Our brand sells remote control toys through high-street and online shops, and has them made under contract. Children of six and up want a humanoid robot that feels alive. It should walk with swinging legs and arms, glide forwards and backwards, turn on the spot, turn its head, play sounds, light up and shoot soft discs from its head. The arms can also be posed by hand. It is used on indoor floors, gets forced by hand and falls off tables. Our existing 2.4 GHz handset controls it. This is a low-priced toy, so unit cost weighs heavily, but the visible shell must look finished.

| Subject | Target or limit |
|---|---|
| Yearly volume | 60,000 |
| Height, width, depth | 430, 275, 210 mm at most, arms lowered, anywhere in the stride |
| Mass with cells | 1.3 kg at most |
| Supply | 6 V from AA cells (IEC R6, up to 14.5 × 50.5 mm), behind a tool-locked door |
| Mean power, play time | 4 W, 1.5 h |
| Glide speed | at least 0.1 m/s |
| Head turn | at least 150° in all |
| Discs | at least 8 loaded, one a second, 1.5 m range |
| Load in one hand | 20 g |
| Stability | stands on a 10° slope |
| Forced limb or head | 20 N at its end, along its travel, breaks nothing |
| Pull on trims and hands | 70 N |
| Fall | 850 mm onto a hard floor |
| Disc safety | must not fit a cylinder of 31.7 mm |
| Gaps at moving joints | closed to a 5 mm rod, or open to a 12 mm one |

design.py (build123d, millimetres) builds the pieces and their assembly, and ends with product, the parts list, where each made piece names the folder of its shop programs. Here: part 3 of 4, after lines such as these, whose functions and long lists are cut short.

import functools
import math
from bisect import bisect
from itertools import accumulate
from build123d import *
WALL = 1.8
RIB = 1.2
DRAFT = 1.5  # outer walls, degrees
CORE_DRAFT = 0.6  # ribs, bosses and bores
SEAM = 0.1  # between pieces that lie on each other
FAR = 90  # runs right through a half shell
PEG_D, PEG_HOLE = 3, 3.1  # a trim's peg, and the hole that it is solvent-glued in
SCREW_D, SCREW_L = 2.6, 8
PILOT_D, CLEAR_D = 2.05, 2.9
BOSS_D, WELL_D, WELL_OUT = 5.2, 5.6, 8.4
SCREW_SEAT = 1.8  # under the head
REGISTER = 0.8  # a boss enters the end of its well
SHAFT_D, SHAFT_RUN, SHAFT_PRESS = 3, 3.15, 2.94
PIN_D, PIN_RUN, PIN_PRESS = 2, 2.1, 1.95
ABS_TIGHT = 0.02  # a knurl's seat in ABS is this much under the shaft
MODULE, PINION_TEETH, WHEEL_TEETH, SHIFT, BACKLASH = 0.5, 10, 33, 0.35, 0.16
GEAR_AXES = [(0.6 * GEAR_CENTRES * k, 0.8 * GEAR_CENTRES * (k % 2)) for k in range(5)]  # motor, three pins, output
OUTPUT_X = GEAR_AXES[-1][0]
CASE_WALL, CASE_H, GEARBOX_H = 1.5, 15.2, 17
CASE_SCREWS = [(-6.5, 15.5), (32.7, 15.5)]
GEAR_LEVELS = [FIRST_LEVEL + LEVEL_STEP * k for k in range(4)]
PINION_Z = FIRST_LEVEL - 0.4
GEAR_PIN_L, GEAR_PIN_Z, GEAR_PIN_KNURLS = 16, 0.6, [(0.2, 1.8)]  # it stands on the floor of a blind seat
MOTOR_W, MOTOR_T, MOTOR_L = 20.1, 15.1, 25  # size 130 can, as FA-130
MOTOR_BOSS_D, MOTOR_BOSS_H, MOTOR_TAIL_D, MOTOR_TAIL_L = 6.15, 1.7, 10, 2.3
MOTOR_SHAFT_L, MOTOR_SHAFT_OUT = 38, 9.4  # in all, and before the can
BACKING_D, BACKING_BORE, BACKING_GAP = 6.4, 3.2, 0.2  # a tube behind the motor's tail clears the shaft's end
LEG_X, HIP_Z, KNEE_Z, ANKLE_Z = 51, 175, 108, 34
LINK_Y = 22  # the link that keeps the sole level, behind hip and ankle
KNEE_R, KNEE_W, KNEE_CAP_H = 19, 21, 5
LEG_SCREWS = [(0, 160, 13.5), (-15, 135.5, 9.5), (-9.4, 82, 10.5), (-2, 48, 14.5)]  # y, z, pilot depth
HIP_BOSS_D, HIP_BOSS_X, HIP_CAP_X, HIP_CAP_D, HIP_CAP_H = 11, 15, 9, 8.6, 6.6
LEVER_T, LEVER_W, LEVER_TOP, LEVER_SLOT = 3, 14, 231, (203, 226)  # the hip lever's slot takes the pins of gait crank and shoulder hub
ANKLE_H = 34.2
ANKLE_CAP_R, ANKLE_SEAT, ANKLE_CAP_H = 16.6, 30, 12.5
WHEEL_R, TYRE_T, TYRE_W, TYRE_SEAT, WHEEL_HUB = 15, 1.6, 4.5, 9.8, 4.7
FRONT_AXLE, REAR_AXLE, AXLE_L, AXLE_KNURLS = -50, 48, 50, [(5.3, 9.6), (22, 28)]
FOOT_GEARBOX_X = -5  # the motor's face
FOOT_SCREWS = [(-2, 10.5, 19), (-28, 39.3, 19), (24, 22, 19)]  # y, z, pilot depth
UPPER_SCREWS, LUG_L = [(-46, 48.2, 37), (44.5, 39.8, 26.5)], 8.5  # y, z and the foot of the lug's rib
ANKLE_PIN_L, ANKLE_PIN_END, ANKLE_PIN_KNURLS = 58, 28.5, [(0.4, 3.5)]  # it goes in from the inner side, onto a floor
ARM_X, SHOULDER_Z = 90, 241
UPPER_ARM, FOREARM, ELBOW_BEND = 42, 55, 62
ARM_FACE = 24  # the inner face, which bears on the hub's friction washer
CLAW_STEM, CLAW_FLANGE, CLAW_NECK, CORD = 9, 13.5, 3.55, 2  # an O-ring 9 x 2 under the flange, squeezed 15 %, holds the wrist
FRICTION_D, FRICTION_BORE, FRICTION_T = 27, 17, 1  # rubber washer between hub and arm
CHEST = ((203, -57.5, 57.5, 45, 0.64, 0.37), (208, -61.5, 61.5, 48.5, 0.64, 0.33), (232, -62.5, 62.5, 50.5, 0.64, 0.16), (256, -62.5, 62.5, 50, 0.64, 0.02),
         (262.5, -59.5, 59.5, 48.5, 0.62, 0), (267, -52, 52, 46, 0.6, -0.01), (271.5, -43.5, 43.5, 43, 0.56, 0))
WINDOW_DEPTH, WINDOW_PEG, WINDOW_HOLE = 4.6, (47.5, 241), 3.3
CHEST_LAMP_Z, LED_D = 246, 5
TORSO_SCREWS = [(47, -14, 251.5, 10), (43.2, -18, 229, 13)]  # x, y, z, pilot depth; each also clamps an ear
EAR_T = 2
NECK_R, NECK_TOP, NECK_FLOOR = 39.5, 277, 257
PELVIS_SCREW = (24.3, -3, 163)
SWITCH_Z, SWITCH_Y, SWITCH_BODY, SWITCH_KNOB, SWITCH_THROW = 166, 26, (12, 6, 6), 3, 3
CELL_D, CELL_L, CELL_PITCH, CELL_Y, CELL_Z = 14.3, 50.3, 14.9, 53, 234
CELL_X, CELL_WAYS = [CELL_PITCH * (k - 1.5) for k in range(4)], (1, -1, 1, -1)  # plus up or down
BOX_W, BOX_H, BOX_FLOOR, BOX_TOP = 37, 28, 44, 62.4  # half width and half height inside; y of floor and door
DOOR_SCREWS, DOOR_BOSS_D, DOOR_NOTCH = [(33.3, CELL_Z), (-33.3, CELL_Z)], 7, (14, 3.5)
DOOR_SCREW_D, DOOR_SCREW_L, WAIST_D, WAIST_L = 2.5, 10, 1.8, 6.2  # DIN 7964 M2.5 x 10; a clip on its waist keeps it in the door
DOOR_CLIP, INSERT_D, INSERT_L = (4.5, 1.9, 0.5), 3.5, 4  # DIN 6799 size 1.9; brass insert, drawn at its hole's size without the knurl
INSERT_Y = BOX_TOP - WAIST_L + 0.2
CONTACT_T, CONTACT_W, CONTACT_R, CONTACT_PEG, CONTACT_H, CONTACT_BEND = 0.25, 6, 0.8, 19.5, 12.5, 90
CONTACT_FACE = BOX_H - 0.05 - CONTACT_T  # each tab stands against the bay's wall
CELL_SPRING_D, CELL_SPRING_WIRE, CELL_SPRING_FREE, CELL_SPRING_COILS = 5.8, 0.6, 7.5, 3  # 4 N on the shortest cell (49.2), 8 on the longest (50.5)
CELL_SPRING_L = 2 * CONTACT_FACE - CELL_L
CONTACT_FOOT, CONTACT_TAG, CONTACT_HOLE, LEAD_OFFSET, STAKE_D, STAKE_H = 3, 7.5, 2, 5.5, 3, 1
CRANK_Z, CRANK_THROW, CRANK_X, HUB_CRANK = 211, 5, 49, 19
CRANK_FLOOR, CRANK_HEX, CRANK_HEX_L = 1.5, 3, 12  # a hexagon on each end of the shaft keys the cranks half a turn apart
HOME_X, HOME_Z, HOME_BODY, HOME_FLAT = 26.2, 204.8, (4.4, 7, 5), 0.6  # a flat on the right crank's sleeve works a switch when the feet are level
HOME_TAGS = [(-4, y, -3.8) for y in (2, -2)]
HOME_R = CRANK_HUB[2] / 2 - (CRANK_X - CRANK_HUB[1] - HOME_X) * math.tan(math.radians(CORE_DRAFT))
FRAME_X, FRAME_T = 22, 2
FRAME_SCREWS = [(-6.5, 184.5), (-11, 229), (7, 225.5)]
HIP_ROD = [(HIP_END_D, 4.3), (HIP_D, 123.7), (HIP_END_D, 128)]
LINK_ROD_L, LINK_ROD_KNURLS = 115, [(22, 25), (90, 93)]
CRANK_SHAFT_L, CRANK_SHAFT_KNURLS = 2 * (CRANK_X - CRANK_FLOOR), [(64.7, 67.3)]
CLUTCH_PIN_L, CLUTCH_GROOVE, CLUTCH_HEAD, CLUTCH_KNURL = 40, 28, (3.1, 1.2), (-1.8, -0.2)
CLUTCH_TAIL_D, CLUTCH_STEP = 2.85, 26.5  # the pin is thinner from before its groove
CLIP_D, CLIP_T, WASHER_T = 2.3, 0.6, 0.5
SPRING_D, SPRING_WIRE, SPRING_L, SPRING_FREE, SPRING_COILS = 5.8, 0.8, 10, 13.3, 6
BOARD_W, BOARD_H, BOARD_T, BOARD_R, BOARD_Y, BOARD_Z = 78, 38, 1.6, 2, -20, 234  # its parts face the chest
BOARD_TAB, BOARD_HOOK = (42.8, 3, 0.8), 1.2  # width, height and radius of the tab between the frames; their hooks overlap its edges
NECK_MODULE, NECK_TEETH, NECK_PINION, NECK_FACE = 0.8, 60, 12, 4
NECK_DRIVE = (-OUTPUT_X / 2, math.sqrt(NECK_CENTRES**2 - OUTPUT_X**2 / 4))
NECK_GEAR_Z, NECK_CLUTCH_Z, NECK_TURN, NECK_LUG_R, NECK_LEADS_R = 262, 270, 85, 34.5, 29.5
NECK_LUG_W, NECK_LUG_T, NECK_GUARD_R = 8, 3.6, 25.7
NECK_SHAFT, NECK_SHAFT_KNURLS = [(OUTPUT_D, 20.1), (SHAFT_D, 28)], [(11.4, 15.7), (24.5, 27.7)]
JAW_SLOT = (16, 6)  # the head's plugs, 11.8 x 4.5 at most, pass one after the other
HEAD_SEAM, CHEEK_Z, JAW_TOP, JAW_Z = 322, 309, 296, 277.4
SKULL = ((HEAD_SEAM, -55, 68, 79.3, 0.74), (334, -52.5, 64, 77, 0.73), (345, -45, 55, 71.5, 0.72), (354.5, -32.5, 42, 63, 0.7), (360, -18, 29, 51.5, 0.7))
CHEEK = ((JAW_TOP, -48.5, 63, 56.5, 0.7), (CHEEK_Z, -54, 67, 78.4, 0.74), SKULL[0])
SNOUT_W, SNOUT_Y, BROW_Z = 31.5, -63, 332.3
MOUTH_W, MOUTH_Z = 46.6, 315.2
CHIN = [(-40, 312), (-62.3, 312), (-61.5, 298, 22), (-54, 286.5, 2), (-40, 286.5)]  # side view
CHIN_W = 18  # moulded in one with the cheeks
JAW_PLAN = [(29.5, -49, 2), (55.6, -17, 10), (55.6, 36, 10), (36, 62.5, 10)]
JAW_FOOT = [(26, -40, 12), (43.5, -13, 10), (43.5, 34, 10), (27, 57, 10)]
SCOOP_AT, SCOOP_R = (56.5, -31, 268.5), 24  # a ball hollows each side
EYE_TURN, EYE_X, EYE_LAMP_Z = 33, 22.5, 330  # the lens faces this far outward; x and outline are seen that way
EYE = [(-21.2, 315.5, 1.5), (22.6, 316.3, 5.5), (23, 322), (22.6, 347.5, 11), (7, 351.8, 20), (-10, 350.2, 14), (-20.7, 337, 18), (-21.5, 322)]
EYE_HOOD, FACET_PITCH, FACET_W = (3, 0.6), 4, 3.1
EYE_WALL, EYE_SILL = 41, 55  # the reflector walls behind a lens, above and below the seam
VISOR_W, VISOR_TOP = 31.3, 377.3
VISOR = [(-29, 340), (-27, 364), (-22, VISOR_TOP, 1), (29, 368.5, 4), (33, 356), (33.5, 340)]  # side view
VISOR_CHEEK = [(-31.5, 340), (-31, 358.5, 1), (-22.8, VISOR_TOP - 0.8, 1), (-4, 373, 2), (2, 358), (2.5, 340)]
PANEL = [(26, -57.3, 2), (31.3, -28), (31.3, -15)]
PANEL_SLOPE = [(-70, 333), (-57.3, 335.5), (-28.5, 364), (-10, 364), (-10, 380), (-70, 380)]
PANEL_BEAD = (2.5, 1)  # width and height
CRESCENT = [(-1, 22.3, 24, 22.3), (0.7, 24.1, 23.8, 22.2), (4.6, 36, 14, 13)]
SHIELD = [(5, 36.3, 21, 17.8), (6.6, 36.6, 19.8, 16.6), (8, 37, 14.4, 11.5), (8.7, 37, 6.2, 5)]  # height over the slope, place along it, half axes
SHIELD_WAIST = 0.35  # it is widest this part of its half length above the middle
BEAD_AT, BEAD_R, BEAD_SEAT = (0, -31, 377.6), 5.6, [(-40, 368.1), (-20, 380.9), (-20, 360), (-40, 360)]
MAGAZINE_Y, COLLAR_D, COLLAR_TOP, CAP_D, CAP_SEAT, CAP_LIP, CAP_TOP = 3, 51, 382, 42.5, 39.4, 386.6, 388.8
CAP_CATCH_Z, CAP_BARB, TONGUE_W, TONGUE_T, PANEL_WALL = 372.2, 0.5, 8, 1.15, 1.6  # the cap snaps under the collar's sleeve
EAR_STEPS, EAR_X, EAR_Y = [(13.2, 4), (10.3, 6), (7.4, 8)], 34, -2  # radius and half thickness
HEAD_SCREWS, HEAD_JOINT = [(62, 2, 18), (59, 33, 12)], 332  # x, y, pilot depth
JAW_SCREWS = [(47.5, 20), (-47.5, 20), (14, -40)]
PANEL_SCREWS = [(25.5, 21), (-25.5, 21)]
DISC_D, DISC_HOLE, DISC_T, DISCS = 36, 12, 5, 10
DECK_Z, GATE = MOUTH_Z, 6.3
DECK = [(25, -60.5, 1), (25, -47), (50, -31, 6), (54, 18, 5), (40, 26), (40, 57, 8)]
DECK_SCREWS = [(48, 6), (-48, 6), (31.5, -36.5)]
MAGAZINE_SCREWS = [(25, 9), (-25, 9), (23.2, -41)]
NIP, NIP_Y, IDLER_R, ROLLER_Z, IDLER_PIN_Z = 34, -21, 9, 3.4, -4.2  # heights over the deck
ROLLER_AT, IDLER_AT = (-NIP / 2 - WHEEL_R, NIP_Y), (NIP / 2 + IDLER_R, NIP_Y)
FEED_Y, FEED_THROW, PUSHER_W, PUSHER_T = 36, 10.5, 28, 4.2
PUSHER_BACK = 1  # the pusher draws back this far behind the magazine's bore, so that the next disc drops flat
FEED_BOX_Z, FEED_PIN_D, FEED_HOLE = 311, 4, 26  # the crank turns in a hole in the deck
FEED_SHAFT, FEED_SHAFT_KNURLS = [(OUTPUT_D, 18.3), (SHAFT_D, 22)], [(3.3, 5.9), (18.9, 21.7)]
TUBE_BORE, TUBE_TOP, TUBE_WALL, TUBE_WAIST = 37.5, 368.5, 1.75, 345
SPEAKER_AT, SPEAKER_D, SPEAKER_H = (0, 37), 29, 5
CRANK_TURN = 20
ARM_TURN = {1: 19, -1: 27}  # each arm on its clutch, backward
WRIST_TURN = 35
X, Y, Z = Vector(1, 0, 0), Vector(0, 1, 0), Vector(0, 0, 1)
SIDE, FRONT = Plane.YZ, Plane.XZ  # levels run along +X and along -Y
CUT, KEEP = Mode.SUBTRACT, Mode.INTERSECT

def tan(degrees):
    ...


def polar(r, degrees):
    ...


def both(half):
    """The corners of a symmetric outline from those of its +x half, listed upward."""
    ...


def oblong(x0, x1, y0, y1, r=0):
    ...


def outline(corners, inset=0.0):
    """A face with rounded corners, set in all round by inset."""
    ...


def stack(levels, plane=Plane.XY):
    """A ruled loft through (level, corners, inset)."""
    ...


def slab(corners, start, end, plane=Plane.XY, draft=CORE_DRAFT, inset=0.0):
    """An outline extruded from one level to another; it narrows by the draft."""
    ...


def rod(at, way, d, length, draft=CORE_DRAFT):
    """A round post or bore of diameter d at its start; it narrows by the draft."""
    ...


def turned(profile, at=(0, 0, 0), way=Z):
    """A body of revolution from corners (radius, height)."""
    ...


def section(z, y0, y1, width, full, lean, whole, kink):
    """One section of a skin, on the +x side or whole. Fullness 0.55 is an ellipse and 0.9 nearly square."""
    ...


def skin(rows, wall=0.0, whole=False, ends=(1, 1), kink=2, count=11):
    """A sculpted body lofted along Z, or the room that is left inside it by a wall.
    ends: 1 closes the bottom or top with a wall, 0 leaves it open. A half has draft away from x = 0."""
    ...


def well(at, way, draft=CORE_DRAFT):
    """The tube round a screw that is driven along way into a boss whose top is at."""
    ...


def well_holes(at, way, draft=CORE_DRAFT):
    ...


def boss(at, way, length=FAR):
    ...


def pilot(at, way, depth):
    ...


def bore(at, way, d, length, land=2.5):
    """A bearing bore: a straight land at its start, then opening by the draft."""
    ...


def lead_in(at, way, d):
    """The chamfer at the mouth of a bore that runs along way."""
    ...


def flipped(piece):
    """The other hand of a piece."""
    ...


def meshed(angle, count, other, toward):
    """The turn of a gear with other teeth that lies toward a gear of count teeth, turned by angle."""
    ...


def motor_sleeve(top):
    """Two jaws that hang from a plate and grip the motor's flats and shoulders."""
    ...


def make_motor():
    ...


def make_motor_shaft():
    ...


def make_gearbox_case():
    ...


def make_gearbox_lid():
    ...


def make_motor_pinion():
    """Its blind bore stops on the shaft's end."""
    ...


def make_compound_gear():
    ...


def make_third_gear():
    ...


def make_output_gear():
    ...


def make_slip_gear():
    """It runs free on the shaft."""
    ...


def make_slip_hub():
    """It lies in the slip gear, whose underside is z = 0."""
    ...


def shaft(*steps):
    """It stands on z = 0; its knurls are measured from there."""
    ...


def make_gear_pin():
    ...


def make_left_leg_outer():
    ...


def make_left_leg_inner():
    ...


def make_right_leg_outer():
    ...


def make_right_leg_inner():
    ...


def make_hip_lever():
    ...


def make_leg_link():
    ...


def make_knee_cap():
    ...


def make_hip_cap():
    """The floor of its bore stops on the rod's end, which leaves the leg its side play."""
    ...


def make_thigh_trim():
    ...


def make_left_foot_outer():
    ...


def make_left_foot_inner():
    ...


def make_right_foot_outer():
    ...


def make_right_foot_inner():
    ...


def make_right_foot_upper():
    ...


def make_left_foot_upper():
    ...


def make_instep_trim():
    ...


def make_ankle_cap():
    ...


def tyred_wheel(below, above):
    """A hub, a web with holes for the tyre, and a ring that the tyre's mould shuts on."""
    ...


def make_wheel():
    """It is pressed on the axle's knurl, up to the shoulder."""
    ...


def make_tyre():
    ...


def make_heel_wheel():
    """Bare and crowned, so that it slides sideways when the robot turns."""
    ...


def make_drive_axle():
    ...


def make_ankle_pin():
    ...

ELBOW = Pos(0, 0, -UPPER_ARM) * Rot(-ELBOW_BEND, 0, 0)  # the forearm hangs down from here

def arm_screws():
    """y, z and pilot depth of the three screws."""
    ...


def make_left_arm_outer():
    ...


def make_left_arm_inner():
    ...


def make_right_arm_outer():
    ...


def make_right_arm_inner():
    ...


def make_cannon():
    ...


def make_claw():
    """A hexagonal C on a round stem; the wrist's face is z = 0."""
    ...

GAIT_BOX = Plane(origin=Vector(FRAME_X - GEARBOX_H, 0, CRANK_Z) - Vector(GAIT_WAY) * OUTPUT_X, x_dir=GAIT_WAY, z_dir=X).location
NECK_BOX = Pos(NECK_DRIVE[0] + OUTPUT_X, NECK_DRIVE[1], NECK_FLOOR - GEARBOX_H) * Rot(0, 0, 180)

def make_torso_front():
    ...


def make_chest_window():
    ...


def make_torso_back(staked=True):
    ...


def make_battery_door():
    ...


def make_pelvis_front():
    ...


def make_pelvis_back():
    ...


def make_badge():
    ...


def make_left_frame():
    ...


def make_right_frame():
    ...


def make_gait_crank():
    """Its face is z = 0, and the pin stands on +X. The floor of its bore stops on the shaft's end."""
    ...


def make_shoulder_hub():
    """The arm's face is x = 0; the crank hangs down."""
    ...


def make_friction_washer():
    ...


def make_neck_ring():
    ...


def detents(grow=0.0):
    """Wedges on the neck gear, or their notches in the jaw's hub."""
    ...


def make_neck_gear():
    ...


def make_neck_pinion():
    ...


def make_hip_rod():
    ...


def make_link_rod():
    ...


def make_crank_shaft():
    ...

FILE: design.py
def make_neck_shaft():
    return shaft(*NECK_SHAFT)


def clutch_shank():
    """Corners (radius, z) from the tip to the head, without the groove."""
    r, tail, tip = SHAFT_D / 2, CLUTCH_TAIL_D / 2, -CLUTCH_PIN_L
    return [(0, tip), (tail - 0.3, tip), (tail, tip + 0.3), (tail, -CLUTCH_STEP - 0.2), (r, -CLUTCH_STEP), (r, 0)]


def make_clutch_pin():
    """The face under its head is z = 0; the groove takes a DIN 6799 clip of size 2.3."""
    head_r, head_h = CLUTCH_HEAD
    with BuildPart() as p:
        add(turned([*clutch_shank(), (head_r, 0), (head_r, head_h, 0.4), (0, head_h)]))
        add(turned(oblong(CLIP_D / 2, SHAFT_D, -CLUTCH_GROOVE - CLIP_T, 0.05 - CLUTCH_GROOVE)), mode=CUT)
    return p.part


def make_clutch_spring():
    with BuildPart() as p:
        add(turned(oblong(SPRING_D / 2 - SPRING_WIRE, SPRING_D / 2, 0, SPRING_L)))
    return p.part


# ---------------------------------------------------------------- head

EYES = {s: Plane(origin=(*polar(s * EYE_X, s * EYE_TURN), 0), x_dir=(*polar(1, s * EYE_TURN), 0), z_dir=(*polar(1, s * EYE_TURN - 90), 0)) for s in (1, -1)}
FEED_BOX = Pos(-OUTPUT_X, FEED_Y, FEED_BOX_Z) * Rot(180, 0, 0)


def eye_prism(side, inset, start=35, draft=0):
    return slab([(side * u, z, *r) for u, z, *r in EYE], start, FAR, EYES[side], draft, inset)


def skull_skin(wall=0.0):
    snout = [(SNOUT_W - 0.5, SNOUT_Y, 1.5), (SNOUT_W + 2.5, -45), (SNOUT_W + 2.5, -20)]
    with BuildPart() as p:
        add(stack([(HEAD_SEAM, both(snout), wall), (BROW_Z - wall / 2, both(snout), wall + 0.4), (BROW_Z + 2 - wall, both(snout), wall + 4)]))
        add(skin(SKULL, wall, True, (0, 1), 0, 13))
    return p.solid()


def eye_hood(side, wall=0.0):
    with BuildPart() as p:
        add(eye_prism(side, wall - EYE_HOOD[0], EYE_WALL - 5))
        add(skin(SKULL, wall - EYE_HOOD[1], True, (0, 0), 0, 13), mode=KEEP)
    return p.solid()


def cheek_skin(wall=0.0):
    plan = lambda y, w: both([(w - 0.5, y, 1.5), (w + 2.5, -45), (w + 2.5, -30)])
    shifts = ((wall, wall * 0.7, wall * 0.3), (wall / 2, wall, wall), (0, wall, wall))  # up, front and back, sides
    rows = [(z + up, y0 + ends, y1 - ends, w - sides, full, 0) for (z, y0, y1, w, full), (up, ends, sides) in zip(CHEEK, shifts)]
    with BuildPart() as p:
        loft([Face(section(*row, True, 0)) for row in rows], ruled=True)
        add(stack([(HEAD_SEAM, plan(SNOUT_Y, SNOUT_W), wall), (308 + wall / 2, plan(SNOUT_Y, SNOUT_W), wall + 0.5),
                   (304 + wall / 2, plan(-55.5, SNOUT_W - 1), wall),
                   (302 + wall / 2, plan(-53.5, SNOUT_W - 1), wall), (JAW_TOP + 0.5 + wall, plan(-52, SNOUT_W - 1.6), wall)]))
        with BuildPart():
            add(slab(CHIN, -CHIN_W - 1, CHIN_W + 1, SIDE, 0, wall))
            add(slab(oblong(-CHIN_W, CHIN_W, -70, -49.4), 313, 280, draft=DRAFT, inset=wall), mode=KEEP)
    return p.solid()


def head_joints():
    return [(Vector(s * x, y, HEAD_JOINT), depth) for x, y, depth in HEAD_SCREWS for s in (1, -1)]


def reflector(side, depth, half, start, end):
    """A wall behind a lens."""
    return Rot(0, 0, side * EYE_TURN) * slab(oblong(side * EYE_X - half, side * EYE_X + half, -depth, RIB - depth), start, end, draft=-0.5)


def make_head_top():
    ears = [(s * (EAR_X + 4.6), EAR_Y, SKULL[-1][0] - 3) for s in (1, -1)]
    tail = (FEED_BOX * Pos(0, 0, -MOTOR_L - MOTOR_TAIL_L - BACKING_GAP)).position
    with BuildPart() as p:
        add([skull_skin(), eye_hood(1), eye_hood(-1)])
        with BuildPart(mode=CUT):
            add(skull_skin(WALL))
            add([boss(at, Z) for at, _ in head_joints()] + [reflector(s, EYE_WALL, 31, HEAD_SEAM + 2, 365) for s in (1, -1)], mode=CUT)
            add(rod(tail, Z, BACKING_D, FAR, -CORE_DRAFT), mode=CUT)  # backs the feed motor
        add([eye_prism(s, -SEAM, EYE_WALL + 0.6) for s in (1, -1)] + [pilot(at, Z, depth) for at, depth in head_joints()], mode=CUT)
        add(rod(tail, Z, BACKING_BORE, 12), mode=CUT)
        for s in (1, -1):  # a notch for the lamp
            add(slab(oblong(-2.5, 2.5, HEAD_SEAM - 5, EYE_LAMP_Z + 2.5, 2.45), EYE_WALL - 3, EYE_WALL + 0.5, EYES[s], 0), mode=CUT)
        add([rod((0, MAGAZINE_Y, 355), Z, TUBE_BORE + 2 * TUBE_WALL + 1.6, 10), *(rod((*at, 355), Z, CLEAR_D, 10, 0) for at in PANEL_SCREWS),
             *(rod(at, Z, PEG_HOLE, 5, 0) for at in ears)], mode=CUT)
    return p.part


def face_openings():
    """The eyes and the mouth."""
    return [*(eye_prism(s, -SEAM, EYE_SILL + 0.6) for s in (1, -1)), slab(oblong(-MOUTH_W / 2, MOUTH_W / 2, -70, -58), MOUTH_Z, HEAD_SEAM + 1, draft=-DRAFT)]


def make_head_bottom():
    floor, deck = JAW_TOP + WALL, DECK_Z - WALL
    opening = [(-42, -31, 6), (-20, -36, 3), (8, -33, 4), (40, -20, 6), (40, 54, 10), (-42, 54, 6)]
    with BuildPart() as p:
        add(cheek_skin())
        with BuildPart(mode=CUT):
            add(cheek_skin(WALL))
            add([well(at, Z) for at, _ in head_joints()] + [boss((*at, deck), -Z) for at in DECK_SCREWS]
                + [reflector(s, EYE_SILL, 20, HEAD_SEAM - 0.3, JAW_TOP) for s in (1, -1)], mode=CUT)
        add([rod(at + Z * REGISTER, -Z, WELL_OUT, HEAD_JOINT - HEAD_SEAM + REGISTER, -CORE_DRAFT) for at, _ in head_joints()])
        add([h for at, _ in head_joints() for h in well_holes(at, Z)] + [pilot((*at, deck), -Z, 14) for at in DECK_SCREWS], mode=CUT)
        add(face_openings(), mode=CUT)
        add([slab(opening, JAW_TOP - 1, floor + 1, draft=-DRAFT), *(rod((*at, JAW_TOP), Z, CLEAR_D, 3, 0) for at in JAW_SCREWS)], mode=CUT)
    return p.part


def jaw_skin(wall=0.0):
    between = [(a[0] + (b[0] - a[0]) * 0.72, a[1] + (b[1] - a[1]) * 0.6, a[2] + (b[2] - a[2]) * 0.5) for a, b in zip(JAW_PLAN, JAW_FOOT)]
    with BuildPart() as p:
        add(stack([(JAW_TOP, both(JAW_PLAN), wall), (289.5 + wall / 3, both(JAW_PLAN), wall + 0.8), (283 + wall / 2, both(between), wall),
                   (JAW_Z + wall, both(JAW_FOOT), wall * 0.7)]))
        with Locations(SCOOP_AT, (-SCOOP_AT[0], *SCOOP_AT[1:])):
            Sphere(SCOOP_R + wall, rotation=(0, 0, -90), mode=CUT)
    return p.solid()


def make_jaw():
    floor, tail = JAW_Z + WALL, Vector(*ROLLER_AT, DECK_Z - WALL - MOTOR_L - MOTOR_TAIL_L - BACKING_GAP)
    w, h = JAW_SLOT
    with BuildPart() as p:
        add(jaw_skin())
        with BuildPart(mode=CUT):
            add(jaw_skin(WALL))
            add(rod(tail + (-2.4, -1.4, -3), -Z, 4.4, 10, -CORE_DRAFT), mode=CUT)  # ties the motor's post to the wall
            add([boss((*at, JAW_TOP), -Z) for at in JAW_SCREWS]
                + [turned([(SPEAKER_D / 2 - 1.5, floor), (SPEAKER_D / 2 + 1.4, floor), (SPEAKER_D / 2 + 1.3, floor + 3.5), (SPEAKER_D / 2 + 0.1, floor + 3.5),
                           (SPEAKER_D / 2 + 0.05, floor + 1), (SPEAKER_D / 2 - 1.5, floor + 1)], (*SPEAKER_AT, 0))], mode=CUT)
        add([rod((0, 0, JAW_Z), -Z, 17.4, JAW_Z - NECK_CLUTCH_Z, DRAFT),
             slab(oblong(-NECK_LUG_W / 2, NECK_LUG_W / 2, NECK_LUG_R - NECK_LUG_T / 2, NECK_LUG_R + NECK_LUG_T / 2, 0.5), JAW_Z, JAW_Z - 4, draft=0.5)])
        add(rod(tail, -Z, BACKING_D, tail.Z - floor + 0.5, -CORE_DRAFT))  # backs the launch motor
        add(rod(tail, -Z, BACKING_BORE, tail.Z - floor), mode=CUT)
        add([rod((0, 0, NECK_CLUTCH_Z + WALL), Z, 13.2, 9, -DRAFT), rod((0, 0, NECK_CLUTCH_Z), Z, SHAFT_D - ABS_TIGHT, WALL, 0), *detents(0.05)], mode=CUT)
        add([pilot((*at, JAW_TOP), -Z, 8) for at in JAW_SCREWS] + [slab(oblong(-w / 2, w / 2, -NECK_LEADS_R - h / 2, h / 2 - NECK_LEADS_R, 1), JAW_Z, floor, draft=0)],
            mode=CUT)
        with Locations((SPEAKER_AT[0], SPEAKER_AT[1] + 4.5, floor)), GridLocations(4, 4, 5, 2):
            Hole(1.1, 3)
    return p.part


def eye_surface(depth):
    return skin((CHEEK[1], *SKULL), depth, True, (0, 0), 0, 13)


def make_left_eye_lens():
    field, step, half = outline(EYE, 2.5), FACET_PITCH / math.sqrt(2), FACET_W / math.sqrt(2)
    centres = [(step * i, EYE_LAMP_Z + step * j) for i in range(-7, 8) for j in range(-5, 8) if (i + j) % 2]
    facets = [[(u + half, z), (u, z + half), (u - half, z), (u, z - half)] for u, z in centres]
    with BuildPart() as p:
        add(eye_prism(1, -0.12, EYE_WALL, 1.2))
        add(eye_surface(-0.5), mode=KEEP)
        with BuildPart():  # flange behind the head's wall
            add(eye_prism(1, -1.6, EYE_WALL + 0.8, 1.2))
            add(eye_surface(WALL + 0.45), mode=KEEP)
        with BuildPart(mode=CUT):
            add(eye_prism(1, 1.3, EYE_WALL, 1.2))
            add(eye_surface(1.1), mode=KEEP)
        add(eye_surface(WALL + 1.7), mode=CUT)
        with BuildPart(mode=CUT):
            add([slab(corners, EYE_WALL, FAR, EYES[1], 0) for corners in facets if all(field.is_inside(at) for at in corners)])
            add(eye_surface(0.8), mode=KEEP)
        with BuildPart():  # two posts that bear on the reflector
            add([rod(EYES[1].from_local_coords((u, EYE_LAMP_Z - 3, EYE_WALL + 0.15)), EYES[1].z_dir, 2, 30, -1) for u in (-12, 12)])
            add(eye_surface(0.4), mode=KEEP)
    return p.part


def make_right_eye_lens():
    return flipped(make_left_eye_lens())


def shield_outline(a, b):
    waist = SHIELD_WAIST * b
    half = [[(0, -b), (0.62 * a, -b), (a, waist - 0.5 * b), (a, waist)], [(a, waist), (a, (waist + b) / 2), (a / 2, b), (0, b)]]
    return Face(Wire([Edge.make_bezier(*curve) for curve in half + [[(-x, y) for x, y in c[::-1]] for c in half[::-1]]]))

def panel_skin(wall=0.0):
    (y0, z0), (y1, z1) = PANEL_SLOPE[1:3]
    slope = Plane(origin=(0, y0, z0), x_dir=X, z_dir=(0, z0 - z1, y1 - y0))
    oval = lambda a, b: Face(Wire(Edge.make_ellipse(a, b)))
    ring = lambda shape, h, s, a, b, grow=0: slope.offset(h - wall) * Pos(0, s - wall) * shape(a - wall + grow, b - 1.4 * wall + grow)
    above = lambda lift: slab([(y, z + lift) for y, z in PANEL_SLOPE], -40, 40, SIDE, 0)
    r = COLLAR_D / 2 - wall
    with BuildPart() as p:
        add(slab(both(PANEL), 331, 366, draft=DRAFT, inset=wall - 0.3))
        add(above(PANEL_BEAD[1] - 2 * wall), mode=CUT)
        with BuildPart(mode=CUT):  # the field inside the bead
            add(slab(both(PANEL), 331, 366, draft=0, inset=PANEL_BEAD[0]))
            add(above(0), mode=KEEP)
        with BuildPart():  # visor
            add(slab(VISOR, -40, 40, SIDE, 0, wall))
            add(slab(oblong(-VISOR_W, VISOR_W, -70, 50), VISOR_TOP + 1, 325, draft=-DRAFT, inset=wall), mode=KEEP)
        if wall < 1:
            with BuildPart():  # plates on its sides
                add(slab(VISOR_CHEEK, -40, 40, SIDE, 0, wall))
                add(slab(oblong(-VISOR_W - 2.2, VISOR_W + 2.2, -70, 50), VISOR_TOP + 1, 325, draft=-1, inset=wall), mode=KEEP)
                add(slab(oblong(-VISOR_W + 1.2, VISOR_W - 1.2, -40, 10), 325, 380, draft=-1, inset=-wall), mode=CUT)
        loft([Pos(0, 0, -24) * ring(shield_outline, *SHIELD[0], 0.8), *(ring(shield_outline, *row) for row in SHIELD)], ruled=True)
        loft([ring(oval, *row) for row in CRESCENT], ruled=True)
        add(slab(oblong(-9.5, 9.5, -26.5, -17), 375.8 - wall, 355, draft=-DRAFT, inset=wall))  # between shield and collar
        if wall > 1:  # blunts the edge between the hollows of shield and visor
            add(slab(oblong(-15.2, 15.2, -30, -20), 366.3, 355, draft=-DRAFT))
        add(turned([(0, 366), (r + 0.6, 366), (r, COLLAR_TOP - wall, 3.2 - wall), (0, COLLAR_TOP - wall)], (0, MAGAZINE_Y, 0)))
    return p.solid()


def make_forehead_panel():
    top = SKULL[-1][0]
    with BuildPart() as p:
        add(panel_skin())
        with BuildPart(mode=CUT):
            add(panel_skin(PANEL_WALL))
            add([boss((*at, top), Z) for at in PANEL_SCREWS], mode=CUT)
        add([rod((0, BEAD_AT[1], BEAD_AT[2] + 2.5), -Z, 3.4, 9.3, -CORE_DRAFT), rod((0, MAGAZINE_Y, CAP_CATCH_Z), Z, CAP_SEAT + 3,
                COLLAR_TOP - 1 - CAP_CATCH_Z, -1)])
        add(skull_skin(-0.05), mode=CUT)
        add([pilot((*at, top), Z, 8) for at in PANEL_SCREWS] + [rod((0, MAGAZINE_Y, CAP_CATCH_Z), Z, CAP_SEAT, 11, -1)], mode=CUT)
    return p.part


def make_forehead_bead():
    with BuildPart() as p:
        with Locations(BEAD_AT):
            Sphere(BEAD_R, rotation=(0, 0, 90))
        add(slab(oblong(-4.2, 4.2, BEAD_AT[1], MAGAZINE_Y - COLLAR_D / 2 - 0.5, 1), BEAD_AT[2], VISOR_TOP + 4.6, draft=8))
        add([slab(BEAD_SEAT, -10, 10, SIDE, 0), rod((0, BEAD_AT[1], BEAD_AT[2] + 2.8), -Z, 3.5, 10, -CORE_DRAFT)], mode=CUT)
    return p.part


def make_ear_pod():
    """A quarter round in three steps; it stands on z = 0 against the panel's side at x = 0."""
    with BuildPart() as p:
        add([turned([(0, -h), (r, 0.3 - h, 1.3), (r, h - 0.3, 1.3), (0, h)], (0, 0, -0.1), Y) for r, h in EAR_STEPS])
        add(slab(oblong(0, 20, -10, 10), 0, 20), mode=KEEP)
        add(rod((4.6, 0, 0), -Z, PEG_D, 2.6, 0))
        add([slab(oblong(6.8, 10, -2.2, 2.2, 0.6), 0, 6), slab(oblong(-1, 2.8, -2.4, 2.4, 0.6), 0, 10.8),
             *(slab(oblong(-1, 5, y - 1.1, y + 1.1, 0.6), 0, 3.6) for y in (5.2, -5.2))], mode=CUT)
    return p.part


def make_deck():
    under, top, rail = DECK_Z - WALL, DECK_Z + GATE, PUSHER_W / 2 + 0.25
    mounts = [(FEED_BOX * Pos(*at)).position for at in CASE_SCREWS]
    with BuildPart() as p:
        add(slab(both(DECK), under, DECK_Z, draft=0))
        with BuildPart():  # wall round the lowest disc, rails for the pusher, guides to the mouth
            add(rod((0, MAGAZINE_Y, DECK_Z), Z, TUBE_BORE + 4, GATE))
            add([rod((0, MAGAZINE_Y, DECK_Z), Z, TUBE_BORE, GATE, -CORE_DRAFT), slab(oblong(-TUBE_BORE / 2, TUBE_BORE / 2, -30, MAGAZINE_Y), DECK_Z, top,
                    draft=-CORE_DRAFT), slab(oblong(-30, 30, -30, MAGAZINE_Y - 6), DECK_Z, top, draft=-CORE_DRAFT)], mode=CUT)
            add(slab(oblong(-rail - 1.4, rail + 1.4, 16, 56), DECK_Z, top))
            add(slab(oblong(-rail, rail, 5, 54.6), DECK_Z, top, draft=-CORE_DRAFT), mode=CUT)
            add([slab([(s * 19, -35), (s * 20.4, -35), (s * 23.8, -60), (s * 22.4, -60)], DECK_Z, top) for s in (1, -1)])
        add([rod((*at, top), -Z, BOSS_D, GATE + WALL, -CORE_DRAFT) for at in MAGAZINE_SCREWS] + [rod((*IDLER_AT, DECK_Z), Z, 5, 0.6, 0),
                rod((*IDLER_AT, under), -Z, 5, 3.4)])
        add([rod((at.X, at.Y, under), -Z, WELL_OUT - 0.4, under - FEED_BOX_Z, 0) for at in mounts] + [Pos(*ROLLER_AT) * motor_sleeve(under)])
        add([h for at in mounts for h in (rod((at.X, at.Y, FEED_BOX_Z + WALL), Z, WELL_D - 0.4, top - FEED_BOX_Z, -CORE_DRAFT),
                                          rod((at.X, at.Y, FEED_BOX_Z), Z, CLEAR_D, WALL, 0))], mode=CUT)
        add([pilot((*at, top), -Z, GATE + WALL) for at in MAGAZINE_SCREWS] + [rod((*at, under), Z, CLEAR_D, WALL, 0) for at in DECK_SCREWS], mode=CUT)
        add([rod((0, FEED_Y, under), Z, FEED_HOLE, WALL, 0), rod((*ROLLER_AT, under), Z, MOTOR_BOSS_D + SEAM, WALL, 0),
             bore((*IDLER_AT, DECK_Z + IDLER_PIN_Z), Z, PIN_D - ABS_TIGHT, 6, 3), lead_in((*IDLER_AT, DECK_Z + 0.6), -Z, PIN_D)], mode=CUT)
        add(slab(oblong(-OUTPUT_X - 9.5, -OUTPUT_X + 9.5, FEED_Y - 10.6, FEED_Y + 10.6, 2), under, DECK_Z, draft=0), mode=CUT)
    return p.part


def make_magazine():
    """The tube, on a cover for the discs' way."""
    low = DECK_Z + GATE
    cover = [(24, -58, 3), (29, -40, 4), (33, -21, 5), (29, 13, 4), (15.6, 24), (15.6, 56, 2), (-15.6, 56, 2), (-15.6, 24), (-29, 13, 4), (-28, -8, 4),
             (-24, -40, 3), (-24, -58, 3)]
    with BuildPart() as p:
        add(slab(cover, low, low + 1.6, draft=0))
        add(rod((0, MAGAZINE_Y, TUBE_TOP), -Z, TUBE_BORE + 2 * TUBE_WALL, TUBE_TOP - low, -0.55))
        add([slab(oblong(x - RIB / 2, x + RIB / 2, 24, 53), low, DECK_Z + PUSHER_T + 0.3, draft=0) for x in (12.9, -12.9)])
        add([rod((0, MAGAZINE_Y, TUBE_WAIST), way, TUBE_BORE, 35, -0.55) for way in (Z, -Z)], mode=CUT)
        add([rod((*IDLER_AT, low), Z, PIN_RUN, 2, 0), *(rod((*at, low), Z, CLEAR_D, 2, 0) for at in MAGAZINE_SCREWS)], mode=CUT)
    return p.part


def make_magazine_cap():
    """It stands on the collar; two tongues with ramped barbs hold it, and let go at a pull of about 14 N."""
    r, out, roof = CAP_D / 2, CAP_SEAT / 2 - 0.15, CAP_TOP - 1.6
    barb, root, tip = CAP_SEAT / 2 + CAP_BARB, CAP_CATCH_Z - 0.1, CAP_CATCH_Z - 2.9
    inside = [(out - TONGUE_T - (z - CAP_CATCH_Z) * tan(CORE_DRAFT), z) for z in (roof, tip)]
    with BuildPart() as p:
        add(turned([(0, CAP_TOP), (0, roof), *inside, (out - 0.1, tip), (barb, root - 1), (barb, root - barb + out), (out, root), (out, COLLAR_TOP),
                    (r - 0.45, COLLAR_TOP), (r - 0.35, CAP_LIP), (r, CAP_LIP), (r - 0.05, CAP_TOP, 0.6)]))
        for s in (1, -1):  # all but the tongues ends 2.5 under the collar's top
            edge = s * TONGUE_W / 2
            add(slab([(edge, tip - 1), (edge + s * 0.2, COLLAR_TOP - 0.2), (edge + s * 1.5, COLLAR_TOP - 0.2), (edge + s * 1.6, COLLAR_TOP - 2.5),
                      (s * r, COLLAR_TOP - 2.5), (s * r, tip - 1)], -r, r, SIDE, 0), mode=CUT)
    return p.part


def make_launch_roller():
    """Its blind bore stops on the end of the motor's shaft."""
    below, floor = TYRE_W / 2 + 0.85, MOTOR_SHAFT_OUT - WALL - ROLLER_Z
    with BuildPart() as p:
        add(tyred_wheel(below, floor + 1))
        add([bore((0, 0, floor), -Z, PIN_PRESS, floor + below, 5), lead_in((0, 0, -below), Z, PIN_PRESS)], mode=CUT)
    return p.part


def make_feed_shaft():
    return shaft(*FEED_SHAFT)


def make_idler():
    with BuildPart() as p:
        add(turned([(0, 0), (IDLER_R, 0), (IDLER_R - 0.05, 5.2), (IDLER_R - 1.5, 5.2), (IDLER_R - 1.6, 1.6), (2.5, 1.6), (2.4, 5.4), (0, 5.4)]))
        add([bore((0, 0, 0), Z, PIN_RUN, 6), lead_in((0, 0, 0), Z, PIN_RUN)], mode=CUT)
    return p.part


def make_pusher():
    """Drawn back; it stands on z = 0, with the magazine's axis at the origin."""
    yoke = FEED_Y + FEED_THROW - MAGAZINE_Y
    with BuildPart() as p:
        add(slab(oblong(-PUSHER_W / 2, PUSHER_W / 2, PUSHER_BACK + 13, yoke + 5, 1), 0, PUSHER_T))
        add([rod((0, PUSHER_BACK, 0), Z, TUBE_BORE + 0.6, PUSHER_T, -CORE_DRAFT),
             slab(oblong(-FEED_THROW - 2.3, FEED_THROW + 2.3, yoke - 2.1, yoke + 2.1, 2), 0, PUSHER_T, draft=-CORE_DRAFT)], mode=CUT)
        add([slab(oblong(s * 6.4 - 5.6, s * 6.4 + 5.6, PUSHER_BACK + 21, yoke - 4, 1), 0, PUSHER_T - 1.6) for s in (1, -1)], mode=CUT)
    return p.part


def make_feed_crank():
    with BuildPart() as p:
        add([rod((0, 0, 0), -Z, FEED_HOLE - 0.6, 1.8, 0), rod((0, 0, -1.8), -Z, 6.6, 2, 0), rod((FEED_THROW, 0, 0), Z, FEED_PIN_D, PUSHER_T)])
        add([bore((0, 0, 0), -Z, SHAFT_PRESS, 4, 3), lead_in((0, 0, -3.8), Z, SHAFT_PRESS)], mode=CUT)
    return p.part


def make_disc():
    with BuildPart() as p:
        with BuildSketch():
            Circle(DISC_D / 2)
            Circle(DISC_HOLE / 2, mode=CUT)
        extrude(amount=DISC_T)
    return p.part


# ---------------------------------------------------------------- contacts, board and bought parts


def contact(cells):
    """A bronze foot with one upright tab for each cell that it joins; the cells' pegs lie on the X axis."""
    face, t = CONTACT_FACE - CONTACT_PEG, CONTACT_T
    side = [(-CONTACT_FOOT, 0), (face + t, 0, CONTACT_R + t), (face + t, CONTACT_H), (face, CONTACT_H), (face, t, CONTACT_R), (-CONTACT_FOOT, t)]
    spots = [CELL_PITCH * (k - (cells - 1) / 2) for k in range(cells)]
    with BuildPart() as p:
        add([slab(side, x - CONTACT_W / 2, x + CONTACT_W / 2, SIDE, 0) for x in spots])
        add(slab(oblong(spots[0] - CONTACT_W / 2, spots[-1] + CONTACT_W / 2, -CONTACT_FOOT if cells > 1 else -CONTACT_TAG, CONTACT_FOOT), 0, t, draft=0))
        with Locations(*((x, 0, t) for x in spots), *[(0, -LEAD_OFFSET, t)] * (cells == 1)):
            Hole(CONTACT_HOLE / 2, t)
    return p.part


def make_bridge_contact():
    return contact(2)


def make_end_contact():
    return contact(1)


def make_cell_spring():
    with BuildPart() as p:
        add(turned(oblong(CELL_SPRING_D / 2 - CELL_SPRING_WIRE, CELL_SPRING_D / 2, 0, CELL_SPRING_L)))
    return p.part


def board_outline():
    (w, h, r), side, edge = BOARD_TAB, BOARD_W / 2, BOARD_H / 2
    return both([(w / 2, -edge - h, r), (w / 2, -edge, r), (side, -edge, BOARD_R), (side, edge, BOARD_R)])


def make_main_board():
    with BuildPart() as p:
        extrude(outline(board_outline()), BOARD_T, dir=Z)
    return p.part


def make_screw(length=SCREW_L):
    r = SCREW_D / 2
    with BuildPart() as p:
        add(turned([(0, -length), (0.25, -length), (r, 2.1 - length), (r, 0), (2.45, 0), (2.45, 1.25), (1.65, 2.16), (0, 2.16)]))
        with BuildSketch(Plane.XY.offset(2.16)):  # cross recess
            Rectangle(2.6, 0.6)
            Rectangle(0.6, 2.6)
        extrude(amount=-1.2, mode=CUT)
    return p.part


def make_door_screw():
    r, waist = DOOR_SCREW_D / 2, WAIST_D / 2
    with BuildPart() as p:
        add(turned([(0, -DOOR_SCREW_L), (r - 0.3, -DOOR_SCREW_L), (r, 0.3 - DOOR_SCREW_L), (r, -WAIST_L), (waist, -WAIST_L), (waist, 0), (2.5, 0), (2.5, 1.2),
                    (1.6, 2), (0, 2)]))
        with BuildSketch(Plane.XY.offset(2)):  # cross recess
            Rectangle(2.6, 0.6)
            Rectangle(0.6, 2.6)
        extrude(amount=-1.2, mode=CUT)
    return p.part


def make_insert():
    with BuildPart() as p:
        add(turned(oblong(DOOR_SCREW_D / 2, INSERT_D / 2, -INSERT_L, 0)))
    return p.part


def make_heel_axle():
    return shaft((SHAFT_D, AXLE_L))


def make_o_ring():
    with BuildPart() as p:
        Torus((CLAW_STEM + CORD) / 2, CORD / 2)
    return p.part


def make_washer():
    with BuildPart() as p:
        add(turned(oblong(1.6, 3.5, 0, WASHER_T)))
    return p.part


def make_clip(outside=6, groove=CLIP_D, thickness=CLIP_T):
    with BuildPart() as p:
        with BuildSketch():
            Circle(outside / 2)
            Circle(groove / 2, mode=CUT)
            with Locations((2, 0)):
                Rectangle(4, 0.84 * groove, mode=CUT)
        extrude(amount=thickness)
    return p.part


def make_cell():
    r = CELL_D / 2
    with BuildPart() as p:
        add(turned([(0, 0), (r - 0.4, 0), (r, 0.5), (r, 48.6), (r - 0.4, 49.1), (2.55, 49.1), (2.55, CELL_L), (0, CELL_L)]))
    return p.part


def make_led():
    with BuildPart() as p:
        add(turned([(0, 0), (2.9, 0), (2.9, 1), (LED_D / 2, 1), (LED_D / 2, 8.6, 2.45), (0, 8.6)]))
        add(slab(oblong(-1.5, 1.5, -0.25, 0.25), 0, -4, draft=0))
    return p.part


def make_speaker():
    r = SPEAKER_D / 2
    with BuildPart() as p:
        add(turned([(0, 0.8), (r - 2, 0.3), (r - 2, 0), (r, 0), (r, 2.2), (8, 3), (8, SPEAKER_H), (0, SPEAKER_H)]))
    return p.part


def make_switch():
    """Its face is z = 0."""
    w, h, d = SWITCH_BODY
    with BuildPart() as p:
        add(slab(oblong(-w / 2, w / 2, -h / 2, h / 2), 0, -d, draft=0))
        add([slab(oblong(x - 0.6, x + 0.6, -0.2, 0.2), -d, -d - 2.5, draft=0) for x in (-3, 0, 3)])
        add(slab(oblong(-(SWITCH_KNOB + SWITCH_THROW) / 2, (SWITCH_KNOB + SWITCH_THROW) / 2, -1.55, 1.55), 0, -2, draft=0), mode=CUT)
    return p.part


def make_switch_knob():
    with BuildPart() as p:
        add(slab(oblong(-SWITCH_KNOB / 2, SWITCH_KNOB / 2, -1.5, 1.5), -1.95, 5, draft=0))
    return p.part


def make_home_switch():
    """Its top is z = 0, and its tags point along -X."""
    t, w, h = HOME_BODY
    with BuildPart() as p:
        add(slab(oblong(-t / 2, t / 2, -w / 2, w / 2), 0, -h, draft=0))
        add([slab(oblong(x - 0.5, -t / 2, y - 0.5, y + 0.5), z - 0.15, z + 0.15, draft=0) for x, y, z in HOME_TAGS])
        add([rod((0, 0, 0), -Z, 1.9, 1, 0), rod((0, 0, -1), -Z, 2.9, 0.8 + 2 * HOME_FLAT, 0)], mode=CUT)
    return p.part


def make_home_plunger():
    """Pressed in by the round of the crank's sleeve."""
    tip, collar = CRANK_Z - HOME_Z - HOME_R, -1 - HOME_FLAT
    with BuildPart() as p:
        add(turned([(0, collar - 0.8), (1.4, collar - 0.8), (1.4, collar), (0.9, collar), (0.9, tip, 0.8), (0, tip)]))
    return p.part


# ---------------------------------------------------------------- places

SIDES = {1: "left", -1: "right"}


def toward(at, way, x_dir=None):
    return Plane(origin=at, x_dir=x_dir, z_dir=way).location


def about_x(x, y, z, angle):
    return Pos(x, y, z) * Rot(angle, 0, 0)


def hip_angle(turn):
    y, z = polar(CRANK_THROW, turn)[::-1]
    return math.degrees(math.atan2(y, CRANK_Z - HIP_Z + z))


def hub_angle(hip):
    return hip - math.degrees(math.asin((SHOULDER_Z - HIP_Z) * math.sin(math.radians(hip)) / HUB_CRANK))


CRANKS = {s: about_x(s * CRANK_X, 0, CRANK_Z, CRANK_TURN + 90 - 90 * s) * toward((0, 0, 0), X * s, Z) for s in SIDES}
HIPS = {s: hip_angle(CRANK_TURN + 90 - 90 * s) for s in SIDES}
LEGS = {s: about_x(s * LEG_X, 0, HIP_Z, HIPS[s]) * Pos(0, 0, -HIP_Z) for s in SIDES}
FEET = {s: Pos((LEGS[s] * Pos(0, 0, ANKLE_Z)).position - Z * ANKLE_H) for s in SIDES}
HUBS = {s: about_x(s * (ARM_X - ARM_FACE), 0, SHOULDER_Z, hub_angle(HIPS[s])) * Rot(0, 0, 90 - 90 * s) for s in SIDES}
ARMS = {s: about_x(s * ARM_X, 0, SHOULDER_Z, hub_angle(HIPS[s]) + ARM_TURN[s]) for s in SIDES}
WRISTS = {s: ARMS[s] * ELBOW * Pos(0, 0, -FOREARM) for s in SIDES}
FOOT_BOX = toward((FOOT_GEARBOX_X, FRONT_AXLE + OUTPUT_X, WHEEL_R), -X, -Y)
BOXES = {"left wheel": FEET[1] * FOOT_BOX, "right wheel": FEET[-1] * FOOT_BOX, "gait": GAIT_BOX, "neck": NECK_BOX, "feed": FEED_BOX}
SLIPPING = ("gait", "feed")
MOTORS = [*BOXES.values(), Pos(*ROLLER_AT, DECK_Z - WALL)]
GEAR_TURNS = [0]
for a, b in zip(GEAR_AXES, GEAR_AXES[1:]):
    GEAR_TURNS.append(meshed(GEAR_TURNS[-1], PINION_TEETH, WHEEL_TEETH, math.degrees(math.atan2(b[1] - a[1], b[0] - a[0]))))
GEARS = [Pos(*at, z) * Rot(0, 0, turn) for at, z, turn in zip(GEAR_AXES, [PINION_Z, *GEAR_LEVELS], GEAR_TURNS)]
NECK_PINION_AT = Pos(*NECK_DRIVE, NECK_GEAR_Z - 0.7) * Rot(0, 0, meshed(0, NECK_TEETH, NECK_PINION, math.degrees(math.atan2(NECK_DRIVE[1], NECK_DRIVE[0]))))
WHEELS, HEELS = ([FEET[s] * toward((0, y, WHEEL_R), X) for s in SIDES] for y in (FRONT_AXLE, REAR_AXLE))
GEAR_PINS = [*(box * Pos(*at, GEAR_PIN_Z) for box in BOXES.values() for at in GEAR_AXES[1:4]), Pos(*IDLER_AT, DECK_Z + IDLER_PIN_Z)]  # the last carries the idler
ROLLER = Pos(*ROLLER_AT, DECK_Z + ROLLER_Z)
CLUTCHES = [*(toward((s * (ARM_X - ARM_FACE + WALL + SPRING_L), 0, SHOULDER_Z), X * s) for s in SIDES), Pos(0, 0, NECK_CLUTCH_Z + WALL)]
NECK_SPRING = Pos(0, 0, NECK_CLUTCH_Z + WALL - CLUTCH_GROOVE + WASHER_T)
CELLS = [toward((x, CELL_Y, CELL_Z + up * (CONTACT_FACE - CELL_L)), Z * up) for x, up in zip(CELL_X, CELL_WAYS)]
DOOR = [toward((x, BOX_TOP, z), Y, Z) for x, z in DOOR_SCREWS]
HOME = Pos(-HOME_X, 0, HOME_Z)
contact_at = lambda x, up: toward((x, BOX_FLOOR, CELL_Z + up * CONTACT_PEG), Y, -X * up)
BOARD = toward((0, BOARD_Y, BOARD_Z), -Y, X)
SWITCH = toward((0, SWITCH_Y, SWITCH_Z), Y, X)
LAMPS = [*(EYES[s].location * Pos(0, EYE_LAMP_Z, EYE_WALL - RIB - 1.2) for s in SIDES), toward((0, WINDOW_DEPTH - CHEST[2][3] + 6.6, CHEST_LAMP_Z), -Y)]


def half_screws(place, side, joints, first=0):
    """Screws that go into a limb from its inner side."""
    return [place * toward((-side * (REGISTER + SCREW_SEAT + first * (k == 0)), y, z), -X * side) for k, (y, z, _) in enumerate(joints)]


def box_screws(place, z, way=Z):
    return [place * toward((*at, z), way) for at in CASE_SCREWS]


SCREWS = {
    **{f"{n} leg": half_screws(LEGS[s], s, LEG_SCREWS, LEVER_T / 2 + SEAM) for s, n in SIDES.items()},
    **{f"{n} arm": half_screws(ARMS[s], s, arm_screws()) for s, n in SIDES.items()},
    **{f"{n} foot": half_screws(FEET[s], s, FOOT_SCREWS) for s, n in SIDES.items()},
    **{f"{n} upper": [FEET[s] * toward((-s * (SCREW_SEAT + SEAM), y, z), -X * s) for y, z, _ in UPPER_SCREWS] for s, n in SIDES.items()},
    **{f"{n} box": box_screws(BOXES[n], GEARBOX_H) for n in ("left wheel", "right wheel", "feed")},
    "feed mount": box_screws(FEED_BOX, -WALL, -Z),
    "frame": [toward((SCREW_SEAT, y, z), X) for y, z in FRAME_SCREWS],
    "pelvis": [toward((s * PELVIS_SCREW[0], PELVIS_SCREW[1] + SCREW_SEAT, PELVIS_SCREW[2]), Y) for s in SIDES],
    "head": [toward(at - Z * SCREW_SEAT, -Z) for at, _ in head_joints()],
    "jaw": [Pos(*at, JAW_TOP + WALL) for at in JAW_SCREWS],
    "panel": [toward((*at, SKULL[-1][0] - WALL), -Z) for at in PANEL_SCREWS],
    "deck": [Pos(*at, DECK_Z) for at in DECK_SCREWS],
    "magazine": [Pos(*at, DECK_Z + GATE + 1.6) for at in MAGAZINE_SCREWS],
}
LONG_SCREWS = {
    "gait box": box_screws(GAIT_BOX, GEARBOX_H + FRAME_T),
    "neck box": box_screws(NECK_BOX, GEARBOX_H + WALL),
    "torso": [toward((s * x, y + EAR_T + REGISTER + SCREW_SEAT, z), Y) for x, y, z, _ in TORSO_SCREWS for s in SIDES],
}

if __name__ == "__main__":
    case, lid, motor, motor_shaft = make_gearbox_case(), make_gearbox_lid(), make_motor(), make_motor_shaft()
    pinion, compound, output, gear_pin = make_motor_pinion(), make_compound_gear(), make_output_gear(), make_gear_pin()
    third_gear, heel_wheel, heel_axle, friction_washer = make_third_gear(), make_heel_wheel(), make_heel_axle(), make_friction_washer()
    slip_gear, slip_hub, cell_spring = make_slip_gear(), make_slip_hub(), make_cell_spring()
    door_screw, door_clip, insert = make_door_screw(), make_clip(*DOOR_CLIP), make_insert()
    lever, link, knee_cap, ankle_cap, hip_cap = make_hip_lever(), make_leg_link(), make_knee_cap(), make_ankle_cap(), make_hip_cap()
    thigh_trim, instep_trim, wheel_hub, tyre = make_thigh_trim(), make_instep_trim(), make_wheel(), make_tyre()
    axle, ankle_pin, crank, hub = make_drive_axle(), make_ankle_pin(), make_gait_crank(), make_shoulder_hub()
    clutch_pin, spring, clip, washer = make_clutch_pin(), make_clutch_spring(), make_clip(), make_washer()
    cell, bridge, end_contact, led, ear, disc = make_cell(), make_bridge_contact(), make_end_contact(), make_led(), make_ear_pod(), make_disc()
    screw, long_screw = make_screw(), make_screw(SCREW_L + 2)
    assembly = Compound(children=[
        Location() * make_torso_back(),  # Torso back-1
        Location() * make_torso_front(),  # Torso front-1
        Location() * make_chest_window(),  # Chest window-1
        Location() * make_pelvis_front(),  # Pelvis front-1
        Location() * make_pelvis_back(),  # Pelvis back-1
        Location() * make_badge(),  # Badge-1
        Location() * make_left_frame(),  # Left frame-1
        Location() * make_right_frame(),  # Right frame-1
        Location() * make_neck_ring(),  # Neck ring-1
        Location() * make_battery_door(),  # Battery door-1
        *[place * door_screw for place in DOOR],  # Door screw
        *[place * Pos(0, 0, -WALL - DOOR_CLIP[2]) * door_clip for place in DOOR],  # Door clip
        *[place * Pos(0, 0, INSERT_Y - BOX_TOP) * insert for place in DOOR],  # Insert
        *[place * cell for place in CELLS],  # Cell
        *[place * Pos(0, 0, -CELL_SPRING_L) * cell_spring for place in CELLS],  # Cell spring
        *[contact_at((CELL_X[k] + CELL_X[k + 1]) / 2, 1 if k == 1 else -1) * bridge for k in range(3)],  # Bridge contact
        *[contact_at(x, 1) * end_contact for x in (CELL_X[0], CELL_X[-1])],  # End contact
        BOARD * make_main_board(),  # Main board-1
        SWITCH * make_switch(),  # Power switch-1
        SWITCH * Pos(SWITCH_THROW / 2, 0) * make_switch_knob(),  # Power switch knob-1
        HOME * make_home_switch(),  # Home switch-1
        HOME * make_home_plunger(),  # Home switch plunger-1
        *[place * led for place in LAMPS],  # LED
        toward((-HIP_ROD[-1][1] / 2, 0, HIP_Z), X) * make_hip_rod(),  # Hip rod-1
        toward((-LINK_ROD_L / 2, LINK_Y, HIP_Z), X) * make_link_rod(),  # Link rod-1
        CRANKS[1] * Pos(0, 0, -CRANK_FLOOR - CRANK_SHAFT_L) * make_crank_shaft(),  # Crank shaft-1
        *[CRANKS[s] * crank for s in SIDES],  # Gait crank
        *[box * case for box in BOXES.values()],  # Gearbox case
        *[box * lid for box in BOXES.values()],  # Gearbox lid
        *[place * motor for place in MOTORS],  # Motor
        *[place * motor_shaft for place in MOTORS],  # Motor shaft
        *[box * GEARS[0] * pinion for box in BOXES.values()],  # Motor pinion
        *[box * gear * compound for box in BOXES.values() for gear in GEARS[1:3]],  # Compound gear
        *[box * GEARS[3] * third_gear for box in BOXES.values()],  # Third gear
        *[place * gear_pin for place in GEAR_PINS],  # Gear pin
        *[box * GEARS[4] * output for name, box in BOXES.items() if name not in SLIPPING],  # Output gear
        *[BOXES[name] * GEARS[4] * slip_gear for name in SLIPPING],  # Slip gear
        *[BOXES[name] * GEARS[4] * slip_hub for name in SLIPPING],  # Slip hub
        LEGS[1] * make_left_leg_outer(),  # Left leg outer-1
        LEGS[1] * make_left_leg_inner(),  # Left leg inner-1
        LEGS[-1] * make_right_leg_outer(),  # Right leg outer-1
        LEGS[-1] * make_right_leg_inner(),  # Right leg inner-1
        *[LEGS[s] * lever for s in SIDES],  # Hip lever
        *[Pos(0, LINK_Y) * LEGS[s] * link for s in SIDES],  # Leg link
        *[LEGS[s] * thigh_trim for s in SIDES],  # Thigh trim
        *[LEGS[s] * toward((t * KNEE_W, 0, KNEE_Z), X * t, Y) * knee_cap for s in SIDES for t in SIDES],  # Knee cap
        *[toward((s * (LEG_X + HIP_CAP_X + 0.2), 0, HIP_Z), X * s) * hip_cap for s in SIDES],  # Hip cap
        FEET[1] * make_left_foot_outer(),  # Left foot outer-1
        FEET[1] * make_left_foot_inner(),  # Left foot inner-1
        FEET[1] * make_left_foot_upper(),  # Left foot upper-1
        FEET[-1] * make_right_foot_outer(),  # Right foot outer-1
        FEET[-1] * make_right_foot_inner(),  # Right foot inner-1
        FEET[-1] * make_right_foot_upper(),  # Right foot upper-1
        *[FEET[s] * instep_trim for s in SIDES],  # Instep trim
        *[FEET[s] * toward((t * ANKLE_SEAT, 0, ANKLE_H), X * t, Y) * ankle_cap for s in SIDES for t in SIDES],  # Ankle cap
        *[FEET[s] * toward((s * (ANKLE_PIN_END - ANKLE_PIN_L), y, ANKLE_H), X * s) * ankle_pin for s in SIDES for y in (0, LINK_Y)],  # Ankle pin
        *[place * wheel_hub for place in WHEELS],  # Wheel
        *[place * tyre for place in WHEELS],  # Tyre
        *[place * Pos(0, 0, -AXLE_L / 2) * axle for place in WHEELS],  # Drive axle
        *[place * heel_wheel for place in HEELS],  # Heel wheel
        *[place * Pos(0, 0, -AXLE_L / 2) * heel_axle for place in HEELS],  # Heel axle
        ARMS[1] * make_left_arm_outer(),  # Left arm outer-1
        ARMS[1] * make_left_arm_inner(),  # Left arm inner-1
        ARMS[-1] * make_right_arm_outer(),  # Right arm outer-1
        ARMS[-1] * make_right_arm_inner(),  # Right arm inner-1
        WRISTS[1] * Rot(0, 0, WRIST_TURN) * make_claw(),  # Claw-1
        WRISTS[1] * Pos(0, 0, (WALL + CLAW_NECK) / 2 + 0.05) * make_o_ring(),  # Wrist ring-1
        WRISTS[-1] * make_cannon(),  # Cannon-1
        *[HUBS[s] * hub for s in SIDES],  # Shoulder hub

        *[HUBS[s] * toward((0.05 - FRICTION_T, 0, 0), X) * friction_washer for s in SIDES],  # Friction washer
        *[place * clutch_pin for place in CLUTCHES],  # Clutch pin
        *[place * spring for place in (*(c * Pos(0, 0, -SPRING_L) for c in CLUTCHES[:2]), NECK_SPRING)],  # Clutch spring
        *[place * Pos(0, 0, -CLUTCH_GROOVE - CLIP_T) * clip for place in CLUTCHES],  # Clip
        *[NECK_SPRING * Pos(0, 0, z) * washer for z in (SPRING_L, -WASHER_T)],  # Washer
        Location() * make_neck_gear(),  # Neck gear-1
        NECK_PINION_AT * make_neck_pinion(),  # Neck pinion-1
        Pos(*NECK_DRIVE, NECK_FLOOR - GEARBOX_H - 1) * make_neck_shaft(),  # Neck shaft-1
        Location() * make_jaw(),  # Jaw-1
        Location() * make_head_bottom(),  # Head bottom-1
        Location() * make_head_top(),  # Head top-1
        Location() * make_forehead_panel(),  # Forehead panel-1
        Location() * make_forehead_bead(),  # Forehead bead-1
        *[Pos(s * EAR_X, EAR_Y, SKULL[-1][0]) * Rot(0, 0, 90 - 90 * s) * ear for s in SIDES],  # Ear pod
        Location() * make_left_eye_lens(),  # Left eye lens-1
        Location() * make_right_eye_lens(),  # Right eye lens-1
        Pos(*SPEAKER_AT, JAW_Z + WALL + 1) * make_speaker(),  # Speaker-1
        Location() * make_deck(),  # Deck-1
        Location() * make_magazine(),  # Magazine-1
        Pos(0, MAGAZINE_Y) * make_magazine_cap(),  # Magazine cap-1
        ROLLER * make_launch_roller(),  # Launch roller-1
        ROLLER * tyre,  # Roller tyre-1
        Pos(*IDLER_AT, DECK_Z + 0.7) * make_idler(),  # Idler-1
        Pos(0, MAGAZINE_Y, DECK_Z + 0.05) * make_pusher(),  # Pusher-1
        Pos(0, FEED_Y, DECK_Z - 0.2) * Rot(0, 0, 90) * make_feed_crank(),  # Feed crank-1
        Pos(0, FEED_Y, DECK_Z - 0.3 - FEED_SHAFT[-1][1]) * make_feed_shaft(),  # Feed shaft-1
        *[Pos(0, MAGAZINE_Y, DECK_Z + DISC_T * k) * disc for k in range(DISCS)],  # Disc
        *[place * screw for places in SCREWS.values() for place in places],  # Screw
        *[place * long_screw for places in LONG_SCREWS.values() for place in places],  # Long screw
    ])
